We want an indoor battle quadcopter with propeller guards, sold in pairs to families and teenagers who fly infrared dogfights in the living room. We're a toy brand and have everything made under contract, so the maker must be able to build it the same way every time: 100,000 aircraft a year, in 50,000 boxes. No camera. It should look like a little fighter and hold its height by itself when the player lets go of the stick.

It has to fit in a 250 mm square, guards on, stand no taller than 65 mm, and weigh 75 g at most ready to fly. We want six and a half minutes in the air, and full-throttle lift of at least 1.5 times its weight so that it can dodge. It works with our existing 2.4 GHz hand controller out to 30 m, and with our 38 kHz infrared hit code. A hit should count from any side, from 20 degrees below level to 20 degrees above. The charger in the box is for a single 3.7 V lithium cell with a BT2.0 plug, so stay with that. Players swap the battery by hand, without tools.

It will be crashed all day. It must survive a drop from 0.3 m; take that as 10 N upward on one foot. It will tumble, and bump into walls at walking pace, and a flat wall must never reach the blades. If hair or a finger blocks a propeller, the motors must stop within half a second. Guards and propellers will break now and then, so the owner should be able to change them with one small screwdriver.

## Design

**What the crashes and the clock ask for**

Two demands pull against each other: flight time wants a light aircraft, and crashes want a stiff one. I budget 58 g. The hard load is 10 N on one foot. Each foot stands under a rotor, 57 mm from where the arm meets the body's inner framework, so the arm root sees 10 N x 57 mm = 0.57 N m. For a tumble I put the same 10 N sideways on the top of a rotor hub.

**Four large rotors, geared down**

Four rotors stand on a 103.2 mm square with 98 mm propellers, which leaves 5 mm between discs. Diagonal pairs turn the same way, so yaw needs no further moving part.

The simplest drive is a small propeller straight on each motor. But ideal hovering power rises as the diameter falls. At 55 mm it would be 98/55 = 1.8 times as high, about 14 W against 8 W, and a 1.04 Wh cell would be empty in 4.4 minutes. Driving the 98 mm propeller directly fails differently. Hovering takes 1.5 mN m, and a 7 x 20 mm coreless motor gives 0.72 mN m per ampere above 0.1 A. That is 2.2 A, where the motor bears 0.75 A for a whole flight.

So there is one spur stage, 12 to 58 teeth, module 0.3, at 10.5 mm centres. At 90 % efficiency hovering takes 1.5 / (4.83 x 0.9) / 0.72 + 0.1 = 0.58 A. At the 75 g limit torque rises to 1.94 mN m and current to 0.72 A, only 4 % under what the motor bears. The efficiency is assumed and dodging takes more, so the motor's heat has to be measured over a whole flight. Full throttle is 3 mN m at 7,500 rpm and 1.1 A per motor. Four motors draw 4.4 A, and a 280 mAh, 20C cell gives 5.6 A.

**Rotor bearings that survive a tumble**

Each shaft runs in two flanged sintered bronze bushes, 14.5 mm apart between their middles. In flight the gear's hub pulls up against the lower flange. At rest the collar lies on the upper one. End play is 0.4 mm.

The tumble decides the shaft. The hub's top is 19.5 mm above the upper bush, so the moment is 195 N mm. On a 1.46 mm shaft that is 195 / 0.306 = 640 MPa. Soft stainless would bend, so the shaft is 420 steel, hardened to a yield of about 1,400 MPa. Its full diameter runs on into the collar, so the thinner knurled end doesn't sit at the peak.

The propeller slides over two flats on the collar, and one screw holds it down. The flats carry the torque, so the same right-handed screw serves both directions of rotation.

**Two half shells instead of an open frame**

A single open frame with channel arms would be one moulding fewer, but it leaves the motor leads exposed and the arms weak in twist. I use an upper and a lower frame in ABS that close into hollow arms. Walls are mostly 0.9 mm in the arms and 1.2 mm in the battery bay.

The upper frame carries the deck, motor towers and bearing towers, so every part that sets the gear centres sits in one moulding. Inside, a web under each arm runs to one of two girders beside the board, and two beams cross the body. Spigots at the arm screws stop the halves from sliding on each other. I estimate 33 MPa at the worst place under the foot load, where ABS yields at about 42 MPa. That margin is thin and needs a drop test.

Each motor stands shaft down, gripped by four crush ribs 6.91 mm across for its 7 mm can. Three windows at the top let air reach it. A cover closes the gears from below and carries the foot.

**Guards below the blades**

A full ring at blade height would need two 1.7 mm rims in the 5 mm between neighbouring discs, leaving about 0.6 mm for each gap. I use an open fan on the outer side of each rotor instead, with its rim about 33 to 40 mm above the floor and the blades passing above 47 mm. With the aircraft level, the rims touch a flat wall while the blade tips are still 11 mm away. The price is a gap of about 70 mm between neighbouring guards, where a chair leg can reach a blade. The brief names only flat walls, so the buyer has to say whether that gap may stay.

Guards and propellers are polypropylene, which bends and springs back. Each is held by one screw from above.

**A battery bay without a door**

The 7 x 20 x 34 mm cell slides in from the tail, under the belly. A door would be a loose part to lose. Instead, a sprung tongue, 8 x 1.2 x 20 mm, puts a 2.4 mm hook behind the cell. Pulling it clear at the hook takes 3 x 2,200 x 1.15 x 2.4 / 20³ = 2.3 N; at the tab, 9 mm further out, about 1.4 N does. There is 0.8 mm over the cell so that it may swell. The plug's grip stands free under the tail, within reach of two fingers.

**Height, hits and stopping**

A downward distance sensor would jump each time the aircraft crosses a table, and the battery already fills the belly. A barometer on the board holds height instead, under a foam pad that keeps rotor wash off it.

Three 38 kHz receivers face directions 120 degrees apart, one under the board's rear edge and one in each flank. The emitter looks forward from the nose. Within about 35 degrees of the nose, these three would miss shots from 10 to 20 degrees above level. So a fourth receiver stands on the board and looks forward through the canopy, which is clear ABS with a dye that looks black but passes infrared. The motor towers ahead rise 9.7 mm above its lens at a distance of 67 mm, so they hide only what comes from less than about 8 degrees above level. The left front propeller's hub rises 24 mm above the lens at 80 mm, and hides a strip about 4 degrees wide at the edge of the gap, up to 17 degrees above level. Some of the aircraft's own shot leaks back under the canopy, so the controller ignores the receivers while the emitter fires; a hit that arrives in that moment doesn't count. To mend that, shots must repeat at varying intervals; whether the hit code allows it is a question to the buyer. The radio has a quarter-wave wire laid under the canopy.

Each motor has its own current shunt. The controller is to stop all rotors when one draws more than its trip level for 0.3 s. That level is 1.5 A at full throttle and falls with it, midway between the currents of a turning and a blocked motor. At a third of full voltage a blocked motor draws only 1.23 / 0.9 = 1.4 A, which a fixed 1.5 A would miss. A turning one draws about 0.2 A there, so the level is 0.8 A. A slide switch under the chin takes the controller's supply, and pull-downs then shut off the motors.

**Leads and processes**

Motor leads leave the end caps, turn down inside the towers and run through the arms to keyed plugs on the board. These carry 2.5 A against the 1.1 A needed.

At 100,000 aircraft a year all rigid plastic parts are injection moulded, and the foam pad is die cut. The moulds open straight up and down; only the canopy's also needs side pins, for the cheek holes. Gear and collar are acetal and the pinion is PA6. Shafts are cold formed from wire, hardened and ground. Motors, bushes, cell, switch, connectors and screws are bought.

**Assembly and service**

Bushes and motors go into the upper frame first. The lower frame, with switch, lamps, emitter and flank receivers in place, is screwed to it. Each shaft with its gear enters from below and the collar is pressed on from above. Blind bores in gear and collar stop both presses, so nobody has to gauge the end play. Gear covers, board, canopy, guards, propellers and cell follow. All 27 screws are 1.4 mm tapping screws, so one screwdriver does everything.

**Check against the brief**

- Square of 250 mm: met, about 225 mm over the guards.
- Height of 65 mm: met, about 55.5 mm to the blades, and about 62 mm once the guards' rims are raised.
- Mass of 75 g: missed once the changes below are made. The pieces add up to about 69 g without the leads and the board's small components, not the 58 g budgeted, and the larger cell that the flight time needs makes that about 73 g. I put the leads and small components at 2 g, and the taller guards at another 2 g. Their 16 spokes must also deepen from 1.1 to at least 2.5 mm, which over about 40 mm each adds 16 x 40 x 2.5 x 1.4 x 0.0009 = 2 g. That makes 79 g.
- Flight of 6.5 minutes: missed with this cell. At 58 g it would be 1.04 Wh / 8 W = 7.8 minutes to empty, or 6.6 with 15 % in reserve. At 69 g power rises to about 10.4 W and the time falls to about 5 minutes. The cell must grow to about 410 mAh, which gives 6.6 minutes with that reserve even at 75 g and 11.8 W by calculation; the power has to be measured in flight. It adds about 4 g and needs a larger bay, so walls that don't carry the foot load must slim by about 4 g, plus whatever the larger bay adds, to stay within 75 g; whether they then stand the crashes has to be tested.
- Lift of 1.5 times the weight: 2.0 at 58 g, 1.7 at 69 g and 1.55 at 75 g by calculation; to be tested. At 79 g it would be 1.47, a miss, so the walls must slim for this too.
- Radio to 30 m: to be tested with the existing controller, whose protocol the firmware must match.
- Hits from any side: missed in one strip, the rest to be tested. By lines of sight the fourth receiver closes the gap ahead except for the strip behind the left hub, and its light has to pass the canopy's wall and the turning blades. A fifth receiver, on the right of the board, must see past that hub.
- Holding height: to be tested; it depends on firmware.
- Charger and plug: met, one 3.7 V cell with a BT2.0 plug.
- Battery by hand: met, though pulling the plug is the only full disconnection.
- Drop from 0.3 m: to be tested.
- Flat wall: missed in a tumble. Level, the blade tips stay 11 mm away, but they stand about 18 mm above the rims, so past about 30 degrees of lean toward the wall they touch first. The rims must rise to about 62 mm all round, 6 mm above blades and hubs, so that a flat wall meets them first at any lean. The present spokes can't carry such rims: 10 N sideways, 30 mm above four spokes 2.5 mm wide and 1.1 mm thick, gives 300 / 2.0 = 150 MPa, where polypropylene yields at about 30 MPa. Deeper spokes and a stronger root have to be worked out; whether the taller, heavier guards then bend less than 6 mm has to be tested. Strength in bumps and tumbles is to be tested.
- Blocked rotor: 0.3 s planned against 0.5 s, with a trip level that follows the throttle; to be tested with the firmware. The free rotors then coast without brakes; if they turn beyond 0.5 s, the motor drivers must brake them.
- Guards and propellers with one screwdriver: met, one screw each.
- Fighter look, no camera: the canopy has a snout, cockpit and scoop, for the buyer to judge; no camera is fitted.
- 100,000 a year: the processes suit it; not costed. A pilot run has to show that press fits and gear centres repeat.

**Bare blade tips and too small a cell**

The model that follows doesn't have the raised rims, the fifth receiver, the larger cell or the slimmer walls yet. The rims and the receiver hold up its release; the cell and the walls must be settled before the moulds are cut.

design.py (build123d, millimetres) builds the pieces and their assembly, and ends with product, the parts list, where each made piece names the folder of its shop programs. Its other words: bodies: what moves as one, the first standing still; joins: how the copies of a body hold; joints: a tree, each at 0 in the pose drawn; holds_by: the pair that keeps a setting, or hand, or load; stops: copies that meet at the end of a range; couples: gears, screws, belts and cables; cables: drawn only; order: each copy with the way it comes from, and how far; show: about six seconds of the product at work; yearly: how many are made in a year; spec: the ratings, loads, sizes and flows of such a product; drives: what moves each axis; balances: it walks, flies, swims or balances. Part 1 of 2:

FILE: design.py
"""Toy battle quadcopter: nose toward -y, its own left toward +x, feet on z = 0."""

import functools
import math

from build123d import *


# ---- General
WALL, BELLY_WALL, BOX_WALL = 0.9, 1.0, 1.2
DRAFT, BORE_DRAFT, SLIP = 1.0, 0.6, 0.15
SCREW_D, SCREW_HEAD_D, SCREW_HEAD_H = 1.4, 2.7, 1.16  # pan-head tapping screw
SCREW_SHORT, SCREW_MID, SCREW_LONG, SCREW_POD = 4, 5, 6, 10
PILOT_D, CLEAR_D, BOSS_D, WELL_D, POST_D = 1.1, 1.6, 3.2, 3.3, 5.2
LED_D, LED_FLANGE_D, LED_FLANGE_H, LED_H, LED_LEAD, LED_LEG, LED_PITCH = 3.0, 3.8, 1.0, 5.2, 4.0, 0.5, 2.54  # T-1 lamp

# ---- Rotors: side (+1 is the aircraft's left), end (-1 is the front), hand (+1 turns anticlockwise), blade angle
ROTOR_PITCH = 103.2
POD_ANGLE = 53
ROTORS = {"front left": (1, -1, -1, -95), "front right": (-1, -1, 1, -41), "rear right": (-1, 1, -1, -136), "rear left": (1, 1, 1, -21)}

# ---- Seam of the two frames: level in the body, rising along the arms, level in the pods
BODY_SEAM, POD_SEAM, SEAM_FROM, SEAM_TO = 21.5, 23.5, 26, 54
REVEAL_H, REVEAL_DEPTH = 0.3, 0.25  # the groove along it

# ---- Arms: x, y and half width along the centre line, from inside the body to the pod's neck
ARMS = {-1: [(10.5, -7, 7.7), (18.7, -15.3, 7.2), (29.7, -26.6, 6.4), (41.1, -37.9, 5.7)],
        1: [(10, 9, 8.3), (17.8, 14.3, 7.5), (26.8, 21.8, 6.5), (34.8, 29.9, 5.7), (41.6, 38.4, 5.5)]}
ARM_SHOULDER, ARM_RIDGE = 24.7, 1.3
ARM_TOP = {-1: (28.1, -0.023), 1: (28.8, -0.032)}  # height over the centre, and rise per mm outward
ARM_KEEL = {-1: (15.2, 0.075), 1: (16.6, 0.055)}
ARM_LIP, ARM_TUCK = 1.1, 0.33
SLOT_FIRST, SLOT_PITCH, SLOT_COUNT, SLOT_W, SLOT_SLANT = {-1: 19.5, 1: 21.5}, 4.2, 5, 1.0, 0.55
PANEL_DEPTH, PANEL_LEAD = 0.25, 3.6
ARM_SCREW_AT = {-1: 17, 1: 19}  # along the arm
SPIGOT_H, SPIGOT_PLAY, SPAR_Z = 0.9, 0.08, 19.5

# ---- Pod, about the rotor shaft, x outward
POD_R, POD_TOP_R, POD_NECK_ANGLE = 11, 8.2, 48
CUP_R, CUP_LOBE_R, CUP_BLEND, CUP_Z = 10.35, 5.2, 10, 14.7
CUP_WALL, CUP_RIM_H, CUP_TAPER = 1.2, 3.8, 1.0  # at the rim on which the cover bears
LUG_OUT, LUG_IN, LUG_D, LUG_TOP, LUG_IN_TOP = 13.5, -16.9, 4.7, 26, 20.4
PEG_D, PEG_H, PEG_GAP = 2.8, 4.0, 0.3
CONE_R, CONE_TOP_R, CONE_TOP, CONE_RECESS_D, CONE_RECESS = 5.9, 3.9, 36.5, 5.4, 1.2
FOOT_BLEND, EDGE_R = 2.4, 0.4  # at the foot and the top of the towers
TOWER_R, TOWER_TOP, TOWER_NOSE, TOWER_NOSE_R = 4.9, 40.9, 4.1, 2.1
WINDOW_W, WINDOW_Z, WINDOW_R, WINDOWS = 2.3, 34.1, 2.9, [(0, 6.3), (113, 7), (-113, 7)]  # angle and reach
NECK_W, NECK_L, NECK_TOP = 4.2, 4.6, 36.3
RIB_W, RIB_CREST, RIB_ANGLES = 1.1, 0.15, (56, 146, -56, -146)
COVER_T, COVER_INSET = 0.9, 0.6
FOOT_R, FOOT_TIP_R, FOOT_LEGS, FOOT_LEG_W, FOOT_SILL = 6.1, 2.2, 3, 2.6, 2.6

# ---- Drive
MODULE, GEAR_TEETH, PINION_TEETH, PINION_SHIFT, DEDENDUM = 0.3, 58, 12, 0.3, 1.4
GEAR_BACKLASH, PINION_BACKLASH = 0.07, 0.03
CENTRES = MODULE * (GEAR_TEETH + PINION_TEETH) / 2
MOTOR_D, MOTOR_L, MOTOR_Z, MOTOR_CAP, MOTOR_SHAFT_D, MOTOR_SHAFT_L = 7, 20, 19.1, 1.0, 1.0, 3.5  # coreless 0720
PINION_Z, PINION_W = 15.1, 3.3
GEAR_Z, GEAR_W, GEAR_WEB, GEAR_RIM_R, GEAR_HUB_D = 16.1, 1.4, 0.8, 7.3, 3.6
GEAR_HOLES, GEAR_HOLE_D, GEAR_HOLE_R = 5, 4.4, 4.8
BUSH_BORE, BUSH_D, BUSH_L, BUSH_FLANGE_D, BUSH_FLANGE_H = 1.5, 3.0, 2.0, 4.0, 0.5
TUBE_D, TUBE_Z, TUBE_BORE = 4.8, 19.8, 2.7
SHAFT_D, SHAFT_END_D, SHAFT_Z, SHAFT_L, KNURL_LOW, KNURL_HIGH = 1.46, 1.4, 14.6, 28, 3.8, 4.0
JOURNAL_TOP, SEAT_FLOOR = 38, 0.8  # the shaft keeps its full size into the collar, and bottoms in gear and collar
CRUSH, BUSH_CRUSH, KNURL_PRESS, END_PLAY, BUSH_FLATS, PINION_FLATS = 0.09, 0.07, 0.08, 0.4, 6, 4
BUSH_SEAT_Z = CONE_TOP - CONE_RECESS
COLLAR_D, COLLAR_Z, COLLAR_TOP = 4.7, BUSH_SEAT_Z + BUSH_FLANGE_H + END_PLAY / 8, 50.0
COLLAR_FLATS, COLLAR_STEP = 3.6, 40.0

# ---- Propeller: radius, then y and z of the leading and the trailing edge, camber, thickness
HUB_D, HUB_Z, HUB_TOP = 6.4, 40.2, 55.3
HUB_FLOOR, HUB_PLAY = COLLAR_TOP + 1, 0.06
BLADE = [(0, 5.2, 55.0, -12.5, 47.6, 1.7, 1.0), (16, 4.9, 55.0, -11.8, 48.2, 1.5, 0.8), (33, 4.5, 55.0, -7.8, 51.2, 1.0, 0.75), (50, 4.1, 55.0, -3.8, 53.7, 0.5, 0.75)]
BLADE_PLAN = [(0.3, 2.9), (2.6, 4.8), (49, 3.7), (49, -3.6), (16, -11.4), (3.6, -3.9), (0.3, -2.9)]
BLADE_TIP_R = 2.6
BLADE_EDGE = 0.6  # blunt enough to fill

# ---- Guard, about the rotor shaft; its fan is turned against its root
GUARD_TURN, GUARD_Z, GUARD_ROOT_T, GUARD_T, GUARD_FLAT_R, GUARD_DISH = 7, 27.4, 1.5, 1.0, 18, 0.0047
GUARD_IN_R, GUARD_OUT_R, GUARD_SPAN, GUARD_SCREW_R = 5.9, 11.4, 64, 8.1
GUARD_PEG_D, GUARD_PEG_H, GUARD_PEG_ANGLE = 1.4, 1.4, 46
RIM = [(57.9, 59.6), (59.7, 43.4), (65.5, 13.5)]  # radius and angle of the ball and the corners
RIM_W, RIM_H, RIM_FLANGE, BALL_D, NUB_D = 1.7, 2.2, 1.8, 4.5, 1.4
SPOKE_W, FORK = 2.5, (26, 35)
SPOKES = [[(9.9, 57), (25.8, 39.4), (47, 34), (58.8, 45)], [(9.6, 40), (25.6, 30.5), (47, 25), (64.7, 12.6)]]

# ---- Belly: y and half width at the rim, then at the bottom
BELLY = [(-40.3, 5.5, -40, 5.1), (-30.6, 9, -30.6, 8.6), (-26, 10.7, -26, 10.3), (-18.6, 13.8, -18.6, 13.3), (-5, 19.3, -5, 14.4), (7, 21, 7, 14.5), (16, 20.3, 15, 14), (26, 17.5, 22, 13)]
BELLY_Z = 11.6
NOSE_LINE = [(-70, 9), (-45.3, 9), (-41.4, 15.1), (-40, 15.3), (-25.7, 16.9), (-25.2, BODY_SEAM)]  # y, z of the rim
PRONG = [(-37, 1.75, 5.6, 12), (-41, 1.25, 5.3, 10.8), (-45.1, 1.15, 4.3, 8.2)]  # y, inner and outer x, underside
BAY_W, BAY_FRONT, BAY_REAR, BAY_Z, BAY_R = 23, -17.3, 22, 6.4, 0.8
BAY_FLOOR, BAY_ROOF, MOUTH_L, MOUTH_FLARE = BAY_Z + BOX_WALL, 15.4, 4.5, 1.2  # the cell may swell by a tenth
ROOF_W, ROOF_R, ROOF_FRONT, ROOF_REAR, ROOF_RISE, RAMP = 10, 1.2, -15.5, 25, 2, 20  # with the angle of the lead-ins
CATCH_W, CATCH_L, CATCH_H, CATCH_CREST, CATCH_TAB = 8, 20, 2.4, 1.0, 2
HOOD_W, HOOD_L, HOOD_Y, HOOD_Z = 11.4, 6.3, -27.9, 7
SENSOR_X, SENSOR_Y, SENSOR_Z, SENSOR_AIM = 15, 6.5, 12.6, 60  # the lens of a flank's receiver, and its angle from the nose
KEEL_W, KEEL_Z = 6, 10.6
EMITTER_Y, EMITTER_Z = -37.9, 13.8
LAMP_X, LAMP_Y, LAMP_Z, LAMP_POST_D = 7.6, -21.5, 17, 5.6
CELL_W, CELL_L, CELL_H, CELL_SEAL = 20, 34, 7, 4
CELL_Y = BAY_FRONT + BOX_WALL + 0.1 + CELL_L / 2
SWITCH_L, SWITCH_W, SWITCH_H, SWITCH_KNOB, SWITCH_KNOB_H, SWITCH_TRAVEL = 8.6, 3.7, 3.5, 1.5, 4.0, 2.0  # SS12D00
SWITCH_PITCH, SWITCH_PIN = 2.5, 3.0  # SS12D00
SWITCH_Z, BACKER_X = BAY_Z + 0.3 + SWITCH_KNOB_H, 3.65  # the bay meets the ground before the knob does

# ---- Deck and board
DECK = [(4.3, -24), (4.3, -17), (11.5, -17), (17.4, -4), (19, 7), (18.4, 16), (16.5, 22.5)]
DECK_WELL = [(9.2, -27), (9.2, -19.5), (15.8, -5.5), (16.4, 7), (14.4, 27)]
DECK_T, SPRUE_D, SPRUE, SPRUE_Z = 1.0, 2.8, (-12, -9), 14
DECK_TOP = BODY_SEAM + DECK_T
GIRDER_X, GIRDER_REAR, GIRDER_TOP = 12.75, 21.5, 26.4
BEAMS = {-1: (-9.3, 1.2, SPAR_Z, 27.4), 1: (11, 1.6, 17.5, 24)}  # y, thickness, underside and top
DECK_WINDOW_X, DECK_WINDOW_W, DECK_WINDOW_Z, DECK_WINDOWS = 7.5, 7, 16.8, [(2.9, 12.6), (14.9, 4)]  # y and length
BOARD_W, BOARD_FRONT, BOARD_REAR, BOARD_T, BOARD_Z, BOARD_R = 24, -8, 29.5, 0.8, 25.4, 1.5
BOARD_TOP = BOARD_Z + BOARD_T
BOARD_SCREWS = [(side * 9.6, y) for y in (-5.6, 19.2) for side in (1, -1)]
MOTOR_SOCKET_X, MOTOR_SOCKET_Y = 9.2, {-1: -0.6, 1: 14.2}
NOSE_SOCKET, POWER_SOCKET, RECEIVER, BAROMETER, AERIAL = (0, -6.2), (-4, 27.6), (7.5, 27.3), (-8.4, 6.8), (0, 27.2)
FRONT_RECEIVER = (4.5, 18)  # far enough back to see over the nose plug's leads, and beside the aerial
NOSE_PINS, PICO_PITCH, PICO_W, PICO_H, PICO_OFFSET, PICO_FLOOR, PICO_PLUG_H, PICO_HOLE = 9, 1.25, 3.2, 4.2, 0.45, 1.2, 3.9, 0.5  # Molex PicoBlade
EZ_PITCH, EZ_W, EZ_BACK, EZ_FRONT, EZ_H, EZ_WALL = 1.2, 4.2, 2.0, 2.5, 1.55, 0.45  # Molex Pico-EZmate
POWER_PITCH, POWER_W, POWER_H, POWER_BACK, POWER_FRONT, POWER_NOSE, POWER_GRIP, POWER_PIN, POWER_HOLE = 2.6, 6.2, 3.2, 1.2, 7, 4, 8.5, 1.0, 1.2  # BT2.0
RECEIVER_W, RECEIVER_T, RECEIVER_H, RECEIVER_PITCH, RECEIVER_HOLE = 5, 2.8, 7, 2.54, 0.9  # Vishay Minicast
RECEIVER_LIFT, LENS_R, LENS_Z = 0.5, 2, 5  # Vishay Minicast
BAROMETER_SIZE, AERIAL_HOLE, PIN_L = (2.5, 2, 0.95), 0.5, 2.3
PAD_W, PAD_R, PAD_T, PAD_SQUEEZE = 6, 1, 4, 0.33  # the share that it gives between sensor and post

# ---- Leads. A motor's way: along the arm, to its side, height; then points and directions from the arm's root to the plug
MOTOR_WIRE, NOSE_WIRE, POWER_WIRE = 0.7, 0.5, 1.2  # AWG 28, 32 and 24
WIRE_BEND, POWER_BEND = 2.2, 4.2
MOTOR_WAY = {-1: [(37, 0, 23), (26, 1.5, 22.6), (17, 3.5, 22.6), (9, 3.2, 23.2)], 1: [(37, 0, 23), (28, 1.5, 22.6), (19, 3.3, 22.6), (14, 2.8, 23.3)]}
MOTOR_RISE = {-1: ((14.4, -3.8, 25.8), (0, 1, 1)), 1: ((14.5, 15.2, 26), (-0.8, -0.5, 1))}

# ---- Canopy. Roof: y, height, and fall per square mm across
ROOF = [(-43.5, 10, 0.035), (-40.4, 16.2, 0.04), (-38, 20.3, 0.05), (-35, 24.5, 0.06), (-31.5, 28.2, 0.063), (-27, 31.7, 0.056), (-21.8, 34.3, 0.04),
        (-13, 36.6, 0.022), (-4, 38, 0.016), (9, 39, 0.015), (25, 38.6, 0.018), (36, 37, 0.021), (48, 34, 0.035)]
FLANK = [(10.2, -26.4), (16, -12), (19.3, -4), (21, 7), (20.2, 18), (15.8, 35.6), (6.5, 41), (6.1, 45.6), (0, 47.6)]  # at the seam
SNOUT = [(4.3, -39.4), (7.5, -30.6), (9.7, -24)]
FLANK_LEAN, SNOUT_LEAN = 9, 11
TAIL_LINE = [(26, BODY_SEAM), (35.5, 31.2), (49, 33.6)]
PLATE = [(3.6, -42), (3.8, -39), (5.1, -33), (6.6, -27), (10, -17), (14.6, -6.1), (11.9, -3.7), (9.7, 0.7), (9.7, 27), (4.4, 37), (4.4, 49)]
SIDE_PANEL = [(8, 1.5), (10.6, -1.6), (17.6, 9.4), (12.6, 33.8), (3.5, 38.6)]
LEDGE = [(10.9, -3), (19.3, 5.6), (19.3, 11), (9.2, 1)]  # the lower step in front of the side panel
COCKPIT = [(0.9, -21.8), (2.1, -20.4), (3, -18.4), (3.6, -15.8), (3.8, -13.3), (3.6, 15.3)]
COCKPIT_RIB = [(1.9, -1), (2.4, 12.6)]
CHANNEL = [(3.3, -3), (4.8, 4.6), (4.8, 26.5), (3.3, 26.5)]
SPINE = [(0.5, -10), (1.2, -8), (1.1, 12.4), (3, 14.6)]
CREST_W, PLATE_STEP, PANEL_STEP, COCKPIT_H, SPINE_H, CREST_H = 1.0, 0.7, 0.3, 0.35, 0.85, 0.6
HUMP = [(17.6, 40.4), (26.4, 38.8)]  # y and crown
HUMP_R, VENT_Y, VENT_D = 4.8, 27.6, 1.0
SCOOP_W, SCOOP_L, SCOOP_LEAD, SCOOP_Z = 4.2, 1.8, 1.2, 36.8
LEDGE_H, CHANNEL_DEPTH, COCKPIT_RIB_H, PIP_D, PIP_H = 0.2, 0.25, 0.55, 1.5, 0.75
EYE_Y, EYE_Z, EYE_D = -31.5, 19.4, 4.2
CANOPY_SCREWS = [(0, -21.4), (15, 1), (-15, 1)]

BASE = (Align.CENTER, Align.CENTER, Align.MIN)


def tan(degrees):
    return math.tan(math.radians(degrees))


def polar(r, degrees):
    return Vector(r * math.cos(math.radians(degrees)), r * math.sin(math.radians(degrees)))


def pod(side, end):
    """Where a pod stands: origin on the floor under the rotor shaft, x outward."""
    return Location((side * ROTOR_PITCH / 2, end * ROTOR_PITCH / 2, 0), (0, 0, end * (90 - side * (90 - POD_ANGLE))))


PODS = [pod(side, end) for side, end, _, _ in ROTORS.values()]


def both(half):
    """A closed outline from its half on +x, listed from front to rear."""
    return [*half, *((-x, y) for x, y in reversed(half) if x)]


def level(points, z):
    return Wire.make_polygon([(x, y, z) for x, y, *_ in map(tuple, points)])


def prism(points, z0=0, z1=45):
    return Solid.extrude(Face(level(points, z0)), (0, 0, z1 - z0))


def across(points, reach=120):
    """A side view (y, z) drawn out along x."""
    return Solid.extrude(Face(Wire.make_polygon([(-reach, y, z) for y, z in points])), (2 * reach, 0, 0))


def turned(*points):
    """A solid about z from its profile (r, z)."""
    return Solid.revolve(Face(Wire.make_polygon([(r, 0, z) for r, z in points])), 360, Axis.Z)


def post(d, z0, z1, draft=DRAFT):
    """A round post or hole, d across at z0, that widens toward z1."""
    return turned((0, z0), (d / 2, z0), (d / 2 + abs(z1 - z0) * tan(draft), z1), (0, z1))


def seat_hole(z0, z1, d, draft=0.0):
    """A cored hole from z0 to z1, d across at half its depth, with a lead-in at z0."""
    lead, taper = math.copysign(0.3, z1 - z0), (abs(z1 - z0) - 0.3) / 2 * tan(draft)
    return turned((0, z0), (d / 2 + 0.2, z0), (d / 2 + taper, z0 + lead), (d / 2 - taper, z1), (0, z1))


def crush_seat(z0, z1, d, flats, crush):
    """A seat for a round part of d, pressed in from z0: its flats are crushed, and their corners take what is displaced."""
    corner, lead = (d - crush) / 2 / math.cos(math.pi / flats), math.copysign(0.3, z1 - z0)
    mouth = turned((0, z0), (d / 2 + 0.25, z0), (d / 2 - 0.1, z0 + lead), (0, z0 + lead))
    return mouth.fuse(prism([polar(corner, 360 * (k + 0.5) / flats) for k in range(flats)], z0, z1))


def pilot(z0, z1):
    """The hole in which a tapping screw forms its thread."""
    return seat_hole(z0, z1, PILOT_D, BORE_DRAFT)


def slab(x, y, w, l, z0, z1, draft=DRAFT):
    """A block, w by l at z0, that widens toward z1."""
    corners = lambda more: [(x + i * (w / 2 + more), y + j * (l / 2 + more)) for i, j in ((-1, -1), (1, -1), (1, 1), (-1, 1))]
    return Solid.make_loft([level(corners(0), z0), level(corners(abs(z1 - z0) * tan(draft)), z1)], ruled=True)


def rib(a, b, t, z0, z1):
    """A wall between two points in plan, t thick at z0."""
    a, b = Vector(*a), Vector(*b)
    return Location((a + b) / 2, math.degrees(math.atan2(b.Y - a.Y, b.X - a.X))) * slab(0, 0, (b - a).length, t, z0, z1, BORE_DRAFT)


def box_of(x, y, w, l, z0, z1, r, draft=DRAFT):
    """A slab whose upright edges are rounded."""
    block = slab(x, y, w, l, z0, z1, draft)
    return block.fillet(r, [edge for edge in block.edges() if edge.bounding_box().size.Z > 0.1])


def beside(points, distance, closed=False):
    """The corners of a line that runs at a distance to the left of the given one."""
    points = [Vector(*p) for p in map(tuple, points)]
    normals = [Vector(0, 0, 1).cross(b - a).normalized() for a, b in zip(points, points[1:] + points[:closed])]
    pairs = zip(normals[-1:] + normals, normals) if closed else zip(normals[:1] + normals, normals + normals[-1:])
    return [p + (a + b) * (distance / (1 + a.dot(b))) for p, (a, b) in zip(points, pairs)]


def strip(points, width):
    return beside(points, width / 2) + beside(points, -width / 2)[::-1]


def pair(shape):
    return [shape, shape.mirror(Plane.YZ)]


# ---------------------------------------------------------------- arms

def under_seam():
    """All that lies below the seam of the frames."""
    return turned((0, -20), (160, -20), (160, POD_SEAM), (SEAM_TO, POD_SEAM), (SEAM_FROM, BODY_SEAM), (0, BODY_SEAM)).rotate(Axis.Z, 90)


@functools.cache
def arm_line(end):
    """An arm's centre line; the height of its points is the arm's half width."""
    return Edge.make_spline([Vector(*row) for row in ARMS[end]])


def on_arm(end, along, out=0.0):
    """A point in plan so far along the left arm and to its side, and the arm's half width there."""
    line = arm_line(end)
    p, way = line.position_at(along / line.length), line.tangent_at(along / line.length)
    return Vector(p.X, p.Y) + Vector(-way.Y, way.X).normalized() * out, p.Z


def sloping(height):
    """The height of a plane that rises outward along the diagonal."""
    return lambda p: height[0] + height[1] * (p.X + abs(p.Y)) / math.sqrt(2)


def limb_outline(end, half, radius, height):
    """Round a left arm and its pod; half gives the half width from that at the seam, height the z of a point."""
    lift = lambda p: Vector(p.X, p.Y, height(p))
    rim = lambda angle: lift((pod(1, end) * Pos(polar(radius, angle))).position)
    length, sides = arm_line(end).length, []
    for hand in (1, -1):
        stations = [length * k / 4 for k in range(5)]
        points = [lift(on_arm(end, s, hand * half(on_arm(end, s)[1]))[0]) for s in stations]
        neck = hand * (180 - POD_NECK_ANGLE)
        ways = [(points[1] - points[0]).normalized(), (rim(neck - hand) - rim(neck + hand)).normalized()]
        sides.append(Edge.make_spline([*points, rim(neck)], ways, parameters=[*stations, length + 10], scale=False))
    return Wire([sides[0], Edge.make_three_point_arc(sides[0] @ 1, rim(0), sides[1] @ 1), sides[1].reversed(), Edge.make_line(sides[1] @ 0, sides[0] @ 0)])


@functools.cache
def upper_limb(end, inset=0.0):
    """The top of a left arm and its pod, inset under the skin; it reaches past the seam."""
    low, shoulder = BODY_SEAM - 1 - inset, ARM_SHOULDER - 0.6 * inset
    top = lambda p: sloping(ARM_TOP[end])(p) - inset
    flare, ridge = (shoulder - low) * tan(DRAFT), ARM_RIDGE - 0.3 * inset
    r0, r1 = POD_R - inset, POD_TOP_R - 0.2 * inset
    edge = limb_outline(end, lambda w: w - inset, r0, lambda p: shoulder)
    band = Solid.make_loft([limb_outline(end, lambda w: w - inset + flare, r0 + flare, lambda p: low), edge], ruled=True)
    middle = limb_outline(end, lambda w: (w - inset + ridge) / 2, (r0 + r1) / 2, lambda p: (shoulder + top(p)) / 2 + max(p.length - 55, 0) ** 0.5 * 0.07)
    return band.fuse(Solid.make_loft([edge, middle, limb_outline(end, lambda w: ridge, r1, top)]))


@functools.cache
def lower_limb(end, inset=0.0):
    """The bottom of a left arm and the flange of its gear cup; it reaches past the seam."""
    seam = lambda p: BODY_SEAM + (POD_SEAM - BODY_SEAM) * min(max(p.length - SEAM_FROM, 0) / (SEAM_TO - SEAM_FROM), 1)
    high = POD_SEAM + 1 + inset
    return Solid.make_loft([
        limb_outline(end, lambda w: w - inset + 0.05, POD_R - inset + 0.05, lambda p: high),
        limb_outline(end, lambda w: w - inset - 0.03, POD_R - inset - 0.03, lambda p: seam(p) - ARM_LIP + 0.3 * inset),
        limb_outline(end, lambda w: w * (1 - ARM_TUCK) - 0.7 * inset, POD_R - 1.4 - inset, lambda p: sloping(ARM_KEEL[end])(p) + 1.3 * inset)], ruled=True)


def slanted(end, hand, s0, s1, inner, outer, slant, steps=1):
    """An outline on one flank of a left arm, between two distances along it; inner and outer give its edges from the half width."""
    def edge(offset):
        stations = [s0 + (s1 - s0) * k / steps for k in range(steps + 1)]
        widths = [offset(on_arm(end, s)[1]) for s in stations]
        return [on_arm(end, s - slant * (w - 3.5), hand * w)[0] for s, w in zip(stations, widths)]
    return edge(inner) + edge(outer)[::-1]


def arm_slots(inner, outer, slant, low, high):
    """A row of slots on each flank of all four arms."""
    width = SLOT_W * math.hypot(1, slant)
    starts = [(end, SLOT_FIRST[end] + k * SLOT_PITCH - width / 2) for end in ARMS for k in range(SLOT_COUNT)]
    return [slot for end, s in starts for hand in (1, -1) for slot in pair(prism(slanted(end, hand, s, s + width, inner, outer, slant), low, high))]


def upper_slots():
    return arm_slots(lambda w: 2.3, lambda w: w - 1.6, SLOT_SLANT, POD_SEAM, GUARD_Z + 2)


def lower_slots():
    return arm_slots(lambda w: w * (1 - ARM_TUCK) - 1, lambda w: w - 1.2, -SLOT_SLANT, CUP_Z, POD_SEAM)


def arm_panels(end):
    """The shallow recess round each row of slots."""
    s0, s1 = SLOT_FIRST[end] - PANEL_LEAD, SLOT_FIRST[end] + (SLOT_COUNT - 0.45) * SLOT_PITCH
    sunk = upper_limb(end).translate((0, 0, -PANEL_DEPTH))
    return [prism(slanted(end, hand, s0, s1, lambda w: 1.9, lambda w: w - 1.1, SLOT_SLANT, 4), BODY_SEAM, 30).cut(sunk) for hand in (1, -1)]


def arm_screws():
    return [(side * p.X, p.Y) for side, end, _, _ in ROTORS.values() for p in [on_arm(end, ARM_SCREW_AT[end])[0]]]


# ---------------------------------------------------------------- upper frame

def teardrop(r, nose_r, z):
    """Round the motor, with a nose toward the arm for its leads."""
    angle = 90 + math.degrees(math.asin((r - nose_r) / TOWER_NOSE))
    big = lambda a: polar(r, a) + Vector(-CENTRES, 0, z)
    small = lambda a: polar(nose_r, a) + Vector(-CENTRES - TOWER_NOSE, 0, z)
    return Wire([Edge.make_three_point_arc(big(-angle), big(0), big(angle)), Edge.make_line(big(angle), small(angle)),
                 Edge.make_three_point_arc(small(angle), small(180), small(-angle)), Edge.make_line(small(-angle), big(-angle))])


def motor_tower(inset=0.0):
    low, high = ARM_SHOULDER - 0.3 - 3 * inset, TOWER_TOP - inset
    flare = (high - low) * tan(DRAFT)
    return Solid.make_loft([teardrop(TOWER_R - inset + flare, TOWER_NOSE_R - inset + flare, low), teardrop(TOWER_R - inset, TOWER_NOSE_R - inset, high)], ruled=True)


def hollow_top(inset):
    """The hollow of the cone and the neck ends just below the upper bush."""
    return BUSH_SEAT_Z - BUSH_L / 2 - inset


def tower_neck(inset=0.0):
    """It ties the two towers together."""
    return slab(-CENTRES / 2 + 0.5, 0, NECK_L, NECK_W - 2 * inset, hollow_top(inset) - 0.1 if inset else NECK_TOP, ARM_SHOULDER - 0.1 - 2 * inset)


def shaft_tower(inset=0.0):
    """The cone round the rotor shaft."""
    radius = lambda z: CONE_TOP_R + (CONE_R - CONE_TOP_R) * (CONE_TOP - z) / (CONE_TOP - LUG_TOP) - inset
    low, high = ARM_SHOULDER - 2 * inset, (hollow_top(inset) if inset else CONE_TOP)
    if inset:
        return turned((0, low), (radius(low), low), (radius(high), high), (0, high))
    with BuildSketch(Plane.XZ, mode=Mode.PRIVATE) as profile:
        Polygon((0, low), (POD_TOP_R - 0.2, low), (POD_TOP_R - 0.2, LUG_TOP), (CONE_R, LUG_TOP), (CONE_TOP_R, high), (0, high), align=None)
        for r, x in ((FOOT_BLEND, CONE_R), (EDGE_R / 2, CONE_TOP_R)):
            fillet(profile.vertices().filter_by_position(Axis.X, x, x), r)
    return Solid.revolve(profile.sketch.face(), 360, Axis.Z)


def tower_skirt():
    """The blend between the motor's tower and the top of the pod."""
    return Solid.make_loft([teardrop(TOWER_R + more, TOWER_NOSE_R + more, z) for more, z in ((0.8, ARM_SHOULDER - 0.2), (0.7, LUG_TOP - 0.1), (0.1, LUG_TOP + 1.4))], ruled=True)


def tower_windows():
    with BuildPart(Plane.XY) as windows:
        with BuildSketch(Plane.XY.offset(WINDOW_Z)):
            for angle, reach in WINDOWS:
                with Locations(Location(polar((WINDOW_R + reach) / 2, angle) - Vector(CENTRES, 0), angle)):
                    RectangleRounded(reach - WINDOW_R, WINDOW_W - 0.2, 0.3)
        extrude(amount=TOWER_TOP + 2 - WINDOW_Z, taper=-DRAFT)
    return windows.part


def deck_well(low):
    """The room over the deck, at which the arms end."""
    outline = both(DECK_WELL)
    return Solid.make_loft([level(beside(outline, (DECK_TOP - z) * tan(3), True), z) for z in (low, 32)], ruled=True)


@functools.cache
def upper_room(inset):
    """The hollow under the arms, pods and towers."""
    with BuildPart(Plane.XY) as room:
        for end in ARMS:
            add(pair(upper_limb(end, inset)))
        with Locations(*PODS):
            add([motor_tower(inset), shaft_tower(inset), tower_neck(inset), guard_seat(inset)])
        add(deck_well(15), mode=Mode.SUBTRACT)
    return room.part


def guard_pegs():
    return [polar(GUARD_SCREW_R, hand * GUARD_PEG_ANGLE) for hand in (1, -1)]


def sector(r0, r1, span, z):
    at = lambda r, a: polar(r, a) + Vector(0, 0, z)
    return Face(Wire([Edge.make_three_point_arc(at(r1, -span), at(r1, 0), at(r1, span)), Edge.make_line(at(r1, span), at(r0, span)),
                      Edge.make_three_point_arc(at(r0, span), at(r0, 0), at(r0, -span)), Edge.make_line(at(r0, -span), at(r1, -span))]))


def lug_cap(inset=0.0):
    with BuildPart(Plane.XY) as cap:
        with BuildSketch(Plane.XY.offset(POD_SEAM - 0.5 - inset)):
            SlotCenterPoint((LUG_OUT - 2, 0), (LUG_OUT, 0), LUG_D + 0.2 - 2 * inset)
        extrude(amount=LUG_TOP - POD_SEAM + 0.5, taper=DRAFT)
        fillet(cap.edges().group_by(Axis.Z)[-1], 1.5 * EDGE_R)
    return cap.part


def guard_seat(inset=0.0):
    top = sector(CONE_TOP_R, POD_R - 1 - 1.2 * inset, GUARD_SPAN - 4 - 9 * inset, GUARD_Z - inset)
    return extrude(top, GUARD_Z - ARM_SHOULDER + inset, dir=(0, 0, -1), mode=Mode.PRIVATE)


def pod_top():
    """What stands on a pod: both towers, the guard's seat and the cap of the outer lug."""
    with BuildPart(Plane.XY) as top:
        add([motor_tower(), shaft_tower(), tower_neck(), guard_seat()])
        fillet(top.edges().filter_by_position(Axis.Z, TOWER_TOP - 0.01, TOWER_TOP + 0.01), EDGE_R)
        add([lug_cap(), tower_skirt()])
    return top.part


def motor_rib():
    """A crush rib with a lead-in at its foot, and a shoulder for the motor's end cap."""
    grip, back, foot, seat = (MOTOR_D - CRUSH) / 2, TOWER_R - WALL / 2, LUG_TOP - 0.2, MOTOR_Z + MOTOR_L

    def section(z, crest_r):
        more = (z - foot) * tan(0.7 * DRAFT)
        return level([(crest_r, -RIB_CREST / 2 - more), (back, -RIB_W / 2 - more), (back, RIB_W / 2 + more), (crest_r, RIB_CREST / 2 + more)], z)
    rib = Solid.make_loft([section(foot, grip + 0.4), section(foot + 1, grip), section(seat, grip)], ruled=True)
    return rib.fuse(slab(grip + 0.1, 0, 1.6, RIB_W, seat, TOWER_TOP - WALL / 2))


def pod_fittings():
    """What hangs inside a pod: bearing tube, motor ribs, the guard's boss and the lug's hollow peg."""
    with BuildPart(Plane.XY) as inside:
        add(post(TUBE_D, TUBE_Z, BUSH_SEAT_Z - 1))
        with Locations(*(Location((-CENTRES, 0, 0), angle) for angle in RIB_ANGLES)):
            add(motor_rib())
        with Locations((GUARD_SCREW_R, 0)):
            add(post(BOSS_D - 0.2, POD_SEAM - 0.6, GUARD_Z - 0.5))
        with Locations((LUG_OUT, 0)):
            foot = POD_SEAM - PEG_H
            add(turned((0, foot), (PEG_D / 2 - 0.3, foot), (PEG_D / 2 - 0.05, foot + 0.3), (PEG_D / 2 + 0.02, POD_SEAM + 0.5), (0, POD_SEAM + 0.5)))
    return inside.part


def pod_bores():
    """The collar's recess; then the seats for both bushes and the holes for the guard and the lug's screw."""
    depth = BUSH_L - BUSH_FLANGE_H + 0.2
    recess = post(CONE_RECESS_D, CONE_TOP, BUSH_SEAT_Z, -2)
    bore = post(TUBE_BORE - 0.1, BUSH_SEAT_Z - depth, TUBE_Z + depth, BORE_DRAFT)
    seats = [crush_seat(TUBE_Z, TUBE_Z + depth, BUSH_D, BUSH_FLATS, BUSH_CRUSH), crush_seat(BUSH_SEAT_Z, BUSH_SEAT_Z - depth, BUSH_D, BUSH_FLATS, BUSH_CRUSH)]
    screws = [Pos(GUARD_SCREW_R, 0) * pilot(GUARD_Z, POD_SEAM - 1), Pos(LUG_OUT, 0) * pilot(POD_SEAM - PEG_H, CUP_Z - COVER_T + SCREW_POD + 0.8)]
    return [recess, bore, *seats, *screws, *(Pos(p) * seat_hole(GUARD_Z, ARM_SHOULDER - 1, GUARD_PEG_D + SLIP) for p in guard_pegs())]


def reveal():
    """The groove along the seam of arms and pods."""
    within = [*(s for end in ARMS for s in pair(upper_limb(end, REVEAL_DEPTH))), *(place * lug_cap(REVEAL_DEPTH) for place in PODS)]
    return under_seam().translate((0, 0, REVEAL_H)).cut(post(2 * SEAM_FROM + 1, -30, 30, 0), *within)


def ridge_at(end, along):
    return sloping(ARM_TOP[end])(on_arm(end, along)[0])


def spar(end):
    """A web under a left arm's ridge, from its screw boss to the girder."""
    root, boss, top = Vector(GIRDER_X, BEAMS[end][0]), on_arm(end, ARM_SCREW_AT[end])[0], ridge_at(end, ARM_SCREW_AT[end]) - 0.3
    web = rib(root, boss, WALL, SPAR_Z, top).cut(Pos(boss) * post(POST_D + 0.6, BODY_SEAM + 0.2, SPAR_Z - 1), deck_well(BODY_SEAM + DECK_T / 2))
    return web.fuse(rib(root, boss, WALL, top, BODY_SEAM + 0.2) & deck_well(BODY_SEAM - 3))


def framework():
    """Two girders beside the board and two beams across carry the arms' moments through the body."""
    front, rear = (BEAMS[end][0] for end in (-1, 1))
    side = across([(front - 1, BODY_SEAM), (GIRDER_REAR, BODY_SEAM), (GIRDER_REAR, DECK_TOP + 0.5), (rear + 1.5, GIRDER_TOP + 0.2), (front - 1, GIRDER_TOP + 0.2)])
    walls = pair(rib((GIRDER_X, front), (GIRDER_X, GIRDER_REAR + 1), WALL, GIRDER_TOP, DECK_TOP) & side)
    for y, t, low, high in BEAMS.values():
        ends = (-GIRDER_X - WALL / 2, y), (GIRDER_X + WALL / 2, y)
        walls += [rib(*ends, t, low, BODY_SEAM).cut(bay_roof(WALL / 2)), rib(*ends, t, high, DECK_TOP), rib(*ends, t, high, BAY_ROOF) & bay_roof(WALL / 2)]
    return walls


def bay_roof(inset=0.0):
    """A trough under the deck, whose smooth underside is the roof of the battery bay and rises toward its mouth."""
    low, knee, top = BAY_ROOF + inset, ROOF_REAR - ROOF_RISE / tan(RAMP) - inset * tan(RAMP / 2), DECK_TOP + 1 if inset else BODY_SEAM
    front, rear = ROOF_FRONT + inset, ROOF_REAR - inset
    side = across([(front - 1, low), (knee, low), (rear + 1, low + (rear + 1 - knee) * tan(RAMP)), (rear + 1, 30), (front - 1, 30)])
    trough = slab(0, (front + rear) / 2, ROOF_W - 2 * inset, rear - front, low - 0.5, top) & side
    return trough.fillet(ROOF_R - inset, [edge for edge in trough.edges() if edge.bounding_box().max.Z < low + ROOF_RISE + 0.5])


def deck_windows():
    """They lighten the deck and the trough's sides."""
    return [s for y, length in DECK_WINDOWS for s in pair(box_of(DECK_WINDOW_X, y, DECK_WINDOW_W, length, DECK_WINDOW_Z, DECK_TOP + 0.5, WALL, 3))]


def backer_side():
    """The outline (y, z) of a switch backer: its foot, its root on the trough, and its sloping front."""
    low, front, rear = SWITCH_Z + SWITCH_H + 0.02, HOOD_Y - SWITCH_W / 2 + 0.4, ROOF_FRONT + WALL / 2
    return [(front, low), (HOOD_Y + SWITCH_W / 2, low), (DECK[0][1] + 2, BAY_ROOF + 3), (rear, BAY_ROOF + 3.5), (rear, BODY_SEAM), (DECK[0][1], BODY_SEAM), (front - 0.05, low + 1.5)]


def switch_backer():
    """A web that reaches forward from the trough and stands on one end of the switch's case."""
    return across(backer_side()) & slab(BACKER_X, HOOD_Y, WALL, 40, SWITCH_Z, DECK_TOP, BORE_DRAFT)


def sensor_place(side):
    """A flank's receiver hangs legs up, and looks forward and outward."""
    return Location((side * SENSOR_X, SENSOR_Y, SENSOR_Z), 180 + side * SENSOR_AIM) * Rot(0, 180, 0) * Pos(0, -RECEIVER_T / 2, -LENS_Z)


def at_sensor(shape):
    """A shape drawn about the left lens, with x along its aim, in its place on both flanks."""
    return pair(Location((SENSOR_X, SENSOR_Y, 0), SENSOR_AIM - 90) * shape)


@functools.cache
def make_upper_frame():
    with BuildPart() as frame:
        for end in ARMS:
            add(pair(upper_limb(end).cut(*arm_panels(end))))
        with Locations(*PODS):
            add(pod_top())
        add([deck_well(BODY_SEAM - 3), reveal()], mode=Mode.SUBTRACT)
        with BuildSketch(Plane.XY.offset(BODY_SEAM)):  # deck
            Polygon(*both(DECK), align=None)
            with Locations(*CANOPY_SCREWS):
                Circle(CLEAR_D / 2, mode=Mode.SUBTRACT)
        extrude(amount=DECK_T)
        add([upper_room(WALL), under_seam()], mode=Mode.SUBTRACT)
        add(upper_slots(), mode=Mode.SUBTRACT)
        with Locations(*PODS):
            add(pod_fittings())
            add([*pod_bores(), tower_windows()], mode=Mode.SUBTRACT)

        add(bay_roof())
        add([bay_roof(WALL), *deck_windows()], mode=Mode.SUBTRACT)
        add([*framework(), *pair(switch_backer()), *(s for end in ARMS for s in pair(spar(end)))])
        add(at_sensor(slab(-RECEIVER_T / 4, RECEIVER_PITCH / 2, RECEIVER_T / 2, WALL, SENSOR_Z + LENS_Z - RECEIVER_LIFT + 0.05, BODY_SEAM)))  # fingers on the receivers
        with Locations(SPRUE):  # the melt enters by this post, beside the bay and clear of the cell
            add(post(SPRUE_D, SPRUE_Z, BODY_SEAM))
        for x, y in arm_screws():  # each boss ends as a spigot in the lower frame's post, so that the seam can't slide
            end, foot = math.copysign(1, y), BODY_SEAM - SPIGOT_H
            r, top = BOSS_D / 2 - 0.1, ridge_at(end, ARM_SCREW_AT[end])
            with Locations((x, y)):
                add(turned((0, foot), (r - 0.3, foot), (r, foot + 0.3), (r, BODY_SEAM), (r + 0.1, top - WALL / 2), (0, top - WALL / 2)))
                add(pilot(foot, top - WALL - 0.2), mode=Mode.SUBTRACT)
        with Locations(*BOARD_SCREWS):
            add(post(BOSS_D, BOARD_Z, DECK_TOP))
            add(pilot(BOARD_Z, BODY_SEAM), mode=Mode.SUBTRACT)
    return frame.part


# ---------------------------------------------------------------- lower frame

def cup_outline(inset=0.0):
    """Two lobes, round the gear and the pinion, with a blend between them."""
    big, small, motor = CUP_R + CUP_BLEND, CUP_LOBE_R + CUP_BLEND, Vector(-CENTRES, 0)
    blend = polar(big, 180 - math.degrees(math.acos((big ** 2 + CENTRES ** 2 - small ** 2) / (2 * big * CENTRES))))
    toward = lambda p: blend + (p - blend).normalized() * (CUP_BLEND + inset)
    flank = [toward(Vector()), toward(motor / 2), toward(motor)]
    other = [Vector(p.X, -p.Y) for p in reversed(flank)]
    arcs = [(other[2], (CUP_R - inset, 0), flank[0]), flank, (flank[2], (-CENTRES - CUP_LOBE_R + inset, 0), other[0]), other]
    return Face(Wire([Edge.make_three_point_arc(*arc) for arc in arcs]))


def cup(*levels):
    """The gear cup through these levels, each an inset and a height."""
    return Solid.make_loft([Pos(0, 0, z) * cup_outline(inset - (z - CUP_Z) * tan(DRAFT)).outer_wire() for inset, z in levels], ruled=True)


def cup_room():
    """Above its rim the cup has the common wall."""
    rim = CUP_Z + CUP_RIM_H
    return cup((CUP_WALL + 0.03, CUP_Z - 1), (CUP_WALL - 0.03, rim), (WALL + 0.05, rim + CUP_TAPER), (WALL - 0.03, POD_SEAM + 1))


def belly(inset=0.0):
    """The tub under the deck; it reaches past the seam."""
    def outline(z):
        t = (z - BELLY_Z) / (BODY_SEAM - BELLY_Z)
        half = [(x0 + (x1 - x0) * t - inset * math.hypot(1.05, (x1 - x0) / (BODY_SEAM - BELLY_Z)), y0 + (y1 - y0) * t) for y1, x1, y0, x0 in BELLY]
        half[0], half[-1] = (half[0][0], half[0][1] + inset), (half[-1][0], half[-1][1] - 1.1 * inset)
        return level(both(half), z)
    return Solid.make_loft([outline(BELLY_Z + inset), outline(BODY_SEAM + 0.5 + 4 * inset)], ruled=True)


def under_rim():
    """All that lies below the lower frame's rim, which drops toward the nose."""
    nose = across([*NOSE_LINE, (NOSE_LINE[-1][0] + 0.5, 25.5), (NOSE_LINE[0][0], 25.5)])
    return under_seam().cut(nose & slab(0, -40, 25, 50, 5, 26, 3))

def bay(inset=0.0):
    """The battery bay from outside, or the channel inside it, which runs out at the tail; its mouth is flared."""
    def outline(z):
        more = (z - BAY_Z) * tan(DRAFT) - inset
        x, rear = BAY_W / 2 + more, BAY_REAR + (11 if inset else more - 0.1)
        mouth = [(x, BAY_REAR - MOUTH_L), (x + MOUTH_FLARE, BAY_REAR + more - 0.1 + inset), *[(x + MOUTH_FLARE, rear)] * bool(inset)]
        return level(both([(x, BAY_FRONT - more), *mouth]), z)
    box = Solid.make_loft([outline(BAY_Z + inset), outline(POD_SEAM + 1 if inset else BELLY_Z + WALL / 2)], ruled=True)
    return box if inset else box.fillet(BAY_R, [edge for edge in box.edges() if edge.bounding_box().size.Z > 1 and edge.center().Y < 0])


def chin(inset=0.0):
    """The hood round the switch, and the keel under the emitter."""
    top, front, rear = BELLY_Z + WALL / 2 + 1.5 * inset, BELLY[0][2] + 0.1 + 0.75 * inset, HOOD_Y - HOOD_L / 2 + 2
    pocket = slab(0, HOOD_Y, HOOD_W - 2 * inset, HOOD_L - 2 * inset, SWITCH_Z - BOX_WALL + inset, top, 2)
    return [pocket if inset else box_of(0, HOOD_Y, HOOD_W, HOOD_L, HOOD_Z, top, BAY_R, 2),
            slab(0, (front + rear - 2.5 * inset) / 2, KEEL_W - 1.5 * inset, rear - 2.5 * inset - front, KEEL_Z + inset, top + 0.1)]


def knob_recess():
    """The knob stands in a recess of the hood."""
    return [slab(0, HOOD_Y, HOOD_W - 2 * BOX_WALL, HOOD_L - 2 * BOX_WALL, SWITCH_Z - BOX_WALL, HOOD_Z - 1),
            slab(0, HOOD_Y, SWITCH_KNOB + SWITCH_TRAVEL + 0.8, SWITCH_KNOB + 0.6, SWITCH_Z + 0.5, HOOD_Z - 1)]


def sensor_shelves():
    """Beside the bay a shelf carries each flank's receiver, whose lens stands free under the arms."""
    low = SENSOR_Z + LENS_Z - RECEIVER_LIFT - RECEIVER_H - BOX_WALL
    return pair(slab(BAY_W / 2 + 1.1, SENSOR_Y + 0.9, 3.2, RECEIVER_W + 2.6, low, BELLY_Z + WALL / 2))


def sensor_pockets():
    """Room for each receiver and for its lens, open upward."""
    low = SENSOR_Z + LENS_Z - RECEIVER_LIFT - RECEIVER_H
    body = slab(-RECEIVER_T / 2, 0, RECEIVER_T + SLIP, RECEIVER_W + SLIP, low, BODY_SEAM - 3)
    return at_sensor(body.fuse(slab(LENS_R / 2 - 0.1, 0, LENS_R + 0.4, 2 * LENS_R + SLIP, low, BODY_SEAM - 3)))


def lower_room():
    """The hollow in the belly, the bay, the chin and the arms."""
    with BuildPart(Plane.XY) as room:
        add([belly(BELLY_WALL), bay(BOX_WALL), *chin(BOX_WALL)])
        for end in ARMS:
            add(pair(lower_limb(end, WALL)))
    return room.part


def prong():
    sections = [Wire.make_polygon([(x0 + 0.1, y, z), (x1 - 0.15, y, z), (x1 + 0.15, y, z + 9), (x0 - 0.05, y, z + 9)]) for y, x0, x1, z in PRONG]
    return Solid.make_loft(sections, ruled=True)


def pod_cup():
    with BuildPart(Plane.XY) as body:
        add(cup((0, CUP_Z), (0, POD_SEAM - ARM_LIP + 0.3)))
        with Locations((LUG_OUT, 0)):
            add(post(LUG_D - 0.2, CUP_Z, POD_SEAM + 0.5))
        add(slab(CUP_R + 0.6, 0, 2, 1.6, CUP_Z, POD_SEAM + 0.5))
        with Locations((LUG_IN, 0)):
            add(post(LUG_D - 0.5, CUP_Z, LUG_IN_TOP))
    return body.part


def lug_holes():
    """The outer screw passes its lug into the upper frame's peg, and clamps cover and both frames; the inner one threads into its lug."""
    floor = POD_SEAM - PEG_H - PEG_GAP
    outer = [seat_hole(POD_SEAM, floor, PEG_D + SLIP - 0.05, DRAFT), seat_hole(CUP_Z, floor, CLEAR_D + 0.1, DRAFT)]
    return [*(Pos(LUG_OUT, 0) * hole for hole in outer), Pos(LUG_IN, 0) * pilot(CUP_Z, CUP_Z + SCREW_MID - 0.2)]


def screw_posts():
    """Place, foot and the height of the face that the boss stands on, of the hollow posts that screws enter from below: in the arms, then under the canopy's bosses."""
    in_arms = [(x, y, sloping(ARM_KEEL[math.copysign(1, y)])(Vector(abs(x), y)) - 0.5, BODY_SEAM - SPIGOT_H) for x, y in arm_screws()]
    return in_arms + [(x, y, BELLY_Z + 0.3, BODY_SEAM) for x, y in CANOPY_SCREWS]


def screw_well(seat, more=0.0):
    return post(WELL_D + 2 * more, seat - WALL + more, BELLY_Z - 2, BORE_DRAFT)


def lamp_seats():
    return [(side * LAMP_X, LAMP_Y) for side in (1, -1)]


def emitter_seat():
    """A cradle in the nose wall, open upward."""
    with BuildPart(Plane.XY) as seat:
        with BuildSketch(Plane.XZ.offset(-EMITTER_Y + 0.5)), Locations((0, EMITTER_Z + 2)):
            SlotCenterToCenter(4, LED_D + SLIP, rotation=90)
        extrude(amount=LED_H + 0.7)
    return seat.part


@functools.cache
def make_lower_frame():
    with BuildPart() as frame:
        add([belly(), bay(), *chin(), *pair(prong()), *sensor_shelves()])
        for end in ARMS:
            add(pair(lower_limb(end)))
        with Locations(*PODS):
            add(pod_cup())
        add(lower_room(), mode=Mode.SUBTRACT)
        with Locations(*PODS):
            add([cup_room(), *lug_holes()], mode=Mode.SUBTRACT)
        add(lower_slots(), mode=Mode.SUBTRACT)
        add(under_rim(), mode=Mode.INTERSECT)

        # screw posts, and seats for the spigots, the lamps, the emitter, the receivers and the switch's knob
        posts = [Pos(x, y) * post(POST_D, BODY_SEAM, z, BORE_DRAFT) for x, y, z, _ in screw_posts()]
        add(posts[:4] + [p & belly(WALL / 3) for p in posts[4:]] + [Pos(x, y) * post(LAMP_POST_D, LAMP_Z - LED_FLANGE_H, BELLY_Z + WALL / 2) for x, y in lamp_seats()])
        add(slab(0, EMITTER_Y + WALL / 2 + 0.05, KEEL_W - WALL, WALL, EMITTER_Z - LED_LEG / 2, KEEL_Z + WALL / 2))
        add([*(Pos(x, y) * hole for x, y, _, seat in screw_posts() for hole in (screw_well(seat), post(CLEAR_D, seat - 2, seat, 0))),
             *(Pos(x, y) * seat_hole(BODY_SEAM, BODY_SEAM - SPIGOT_H, BOSS_D - 0.2 + SPIGOT_PLAY) for x, y in arm_screws()),
             *(Pos(x, y) * seat_hole(LAMP_Z - LED_FLANGE_H, BELLY_Z - 1, LED_D + 0.16, DRAFT) for x, y in lamp_seats()),
             emitter_seat(), *sensor_pockets(), *knob_recess()], mode=Mode.SUBTRACT)

        # a sprung tongue, whose square hook stands behind the cell until a finger pulls its tab down
        hook, crest = CELL_Y + CELL_L / 2 + 0.2, BAY_FLOOR + CATCH_H
        toe = hook + CATCH_CREST + CATCH_H / tan(RAMP)
        with BuildSketch(Plane.XY.offset(BAY_Z)), Locations((0, hook)), GridLocations(CATCH_W + SLOT_W, 0, 2, 1):
            SlotOverall(2 * CATCH_L, SLOT_W, rotation=90)
        extrude(amount=BOX_WALL, mode=Mode.SUBTRACT)
        add(across([(hook, BAY_Z), (toe + CATCH_TAB, BAY_Z), (toe + CATCH_TAB, BAY_FLOOR), (toe, BAY_FLOOR), (hook + CATCH_CREST, crest), (hook, crest)], CATCH_W / 2))
    return frame.part


# ---------------------------------------------------------------- gear cover

def foot(inset=0.0):
    top = CUP_Z - COVER_T
    slope = (FOOT_R - FOOT_TIP_R) / top
    high = top + 3 * bool(inset)
    cone = turned((0, max(inset, 0)), (FOOT_TIP_R - 0.75 * inset, max(inset, 0)), (FOOT_TIP_R - 1.05 * inset + slope * high, high), (0, high))
    return cone.fillet(1.7 - inset, cone.edges().filter_by(GeomType.CIRCLE).sort_by(Axis.Z)[:1]) if inset >= 0 else cone


def foot_room():
    """The hollow of the foot, and the windows between its legs."""
    half = 180 / FOOT_LEGS
    corner = Vector(-(FOOT_LEG_W + 0.2) / 2 / math.sin(math.radians(half)), 0)
    with BuildPart(Plane.XY) as room:
        with BuildSketch(Plane.XY.offset(FOOT_SILL)), PolarLocations(0, FOOT_LEGS):
            Polygon(corner, corner + polar(12, 180 - half), corner + polar(12, 180 + half), align=None)
        extrude(amount=CUP_Z + 2 - FOOT_SILL, taper=-BORE_DRAFT)
        add(foot(-0.15), mode=Mode.INTERSECT)
        add(foot(WALL + 0.1))
    return room.part


@functools.cache
def make_gear_cover():
    with BuildPart() as cover:
        with BuildSketch(Plane.XY.offset(CUP_Z - COVER_T)):
            add(cup_outline(COVER_INSET))
            SlotCenterPoint(((LUG_OUT + LUG_IN) / 2, 0), (LUG_OUT, 0), LUG_D - 0.3)
            with Locations((LUG_OUT, 0), (LUG_IN, 0)):
                Circle(CLEAR_D / 2, mode=Mode.SUBTRACT)
        extrude(amount=COVER_T)
        add(foot())
        add(foot_room(), mode=Mode.SUBTRACT)
        with Locations(Location((-CENTRES, 0, 0), 180)):  # a wall that pilots in the cup and stands under the motor
            rest = sector(CUP_LOBE_R - CUP_WALL - SLIP - BOX_WALL, CUP_LOBE_R - CUP_WALL - SLIP, 75, CUP_Z)
            add(extrude(rest, MOTOR_Z - SLIP - CUP_Z, dir=(0, 0, 1), taper=DRAFT, mode=Mode.PRIVATE))
    return cover.part


# ---------------------------------------------------------------- canopy

@functools.cache
def roof(rise):
    """All that lies under the canopy's roof, raised so far over its top plate."""
    line, reach, sections = Edge.make_spline([Vector(100 * k, y, z) for y, z, k in ROOF]), 23, []
    for i in range(25):
        p, way = line.position_at(i / 24), line.tangent_at(i / 24)
        _, y, z = p + Vector(0, -way.Z, way.Y).normalized() * rise
        fall = (p.X / 100 - 2 * rise * (p.X / 100) ** 2) * reach ** 2
        eaves = [Vector(side * reach, y, z - fall) for side in (-1, 1)]
        walls = Wire.make_polygon([eaves[1], (reach, y, -30), (-reach, y, -30), eaves[0]], close=False)
        sections.append(Wire([Edge.make_bezier(eaves[0], Vector(0, y, z + fall), eaves[1]), *walls.edges()]))
    return Solid.make_loft(sections)


def canopy_sides(inset):
    """The leaning walls of the body and the snout."""
    def flank(z):
        p = [Vector(q.X, q.Y, z) for q in beside(both(FLANK), inset + (z - BODY_SEAM) * tan(FLANK_LEAN), True)]
        curves = [Edge.make_spline(p[:4], parameters=[0, 15, 24, 35]), Edge.make_three_point_arc(*p[3:6]), *Wire.make_polygon(p[5:12], close=False).edges(),
                  Edge.make_three_point_arc(*p[11:14]), Edge.make_spline(p[13:], parameters=[0, 11, 20, 35]), Edge.make_line(p[-1], p[0])]
        return Wire(curves)

    def snout(z):
        half = [(x - 1.08 * inset - (z - BODY_SEAM) * tan(SNOUT_LEAN), y) for x, y in SNOUT]
        half[0] = (max(half[0][0], 0.3), half[0][1] + inset + (z - BODY_SEAM) * tan(FLANK_LEAN))
        half[-1] = (half[-1][0], half[-1][1] + 1.5 * inset)
        return level(both(half), z)
    return Solid.make_loft([flank(13 - inset), flank(42)], ruled=True).fuse(Solid.make_loft([snout(12 - inset), snout(36)], ruled=True))


def under_skirt():
    """All that lies below the canopy's edge."""
    return across([(-70, NOSE_LINE[3][1]), *NOSE_LINE[3:], *TAIL_LINE, (80, TAIL_LINE[-1][1]), (80, -40), (-70, -40)])


@functools.cache
def canopy_room(inset):
    with BuildPart(Plane.XY) as room:
        add(roof(-PLATE_STEP - inset))
        add(pair(roof(-PANEL_STEP - inset) & prism(beside(SIDE_PANEL, inset, True), 9)))
        add(roof(-inset) & prism(beside(both(PLATE), inset, True), 10))
        add(roof(COCKPIT_H - inset) & prism(beside(both(COCKPIT[-2:]), inset, True), 11))
        add(canopy_sides(inset), mode=Mode.INTERSECT)
    return room.part


def arm_notches():
    return [s for end in ARMS for s in pair(upper_limb(end, -0.15) & prism([(7, -34), (34, -34), (34, 34), (7, 34)]))]


def eye(reach=15):
    return Solid.make_cylinder(EYE_D / 2, reach, Plane((3, EYE_Y, EYE_Z), z_dir=(1, 0, 0)))


def emitter_pocket():
    """Room for the emitter's flange in the tip of the snout."""
    return slab(0, EMITTER_Y, LED_FLANGE_D + 0.2, 2 * LED_FLANGE_H + 0.3, EMITTER_Z + LED_FLANGE_D / 2 + 0.1, EMITTER_Z, 3)


def scoop():
    """The open mouth of the hump, and the hollow behind it."""
    (y, crown), (y1, crown1) = HUMP
    rings = [Wire.make_circle(HUMP_R - WALL - 0.05, Plane((0, y + dy, crown - HUMP_R + dy * (crown1 - crown) / (y1 - y)), x_dir=(1, 0, 0), z_dir=(0, 1, 0))) for dy in (-SCOOP_LEAD - 1, SCOOP_L + 1)]
    return Solid.make_loft(rings) & slab(0, y + (SCOOP_L - SCOOP_LEAD) / 2, SCOOP_W, SCOOP_L + SCOOP_LEAD, crown, crown - HUMP_R, 3)
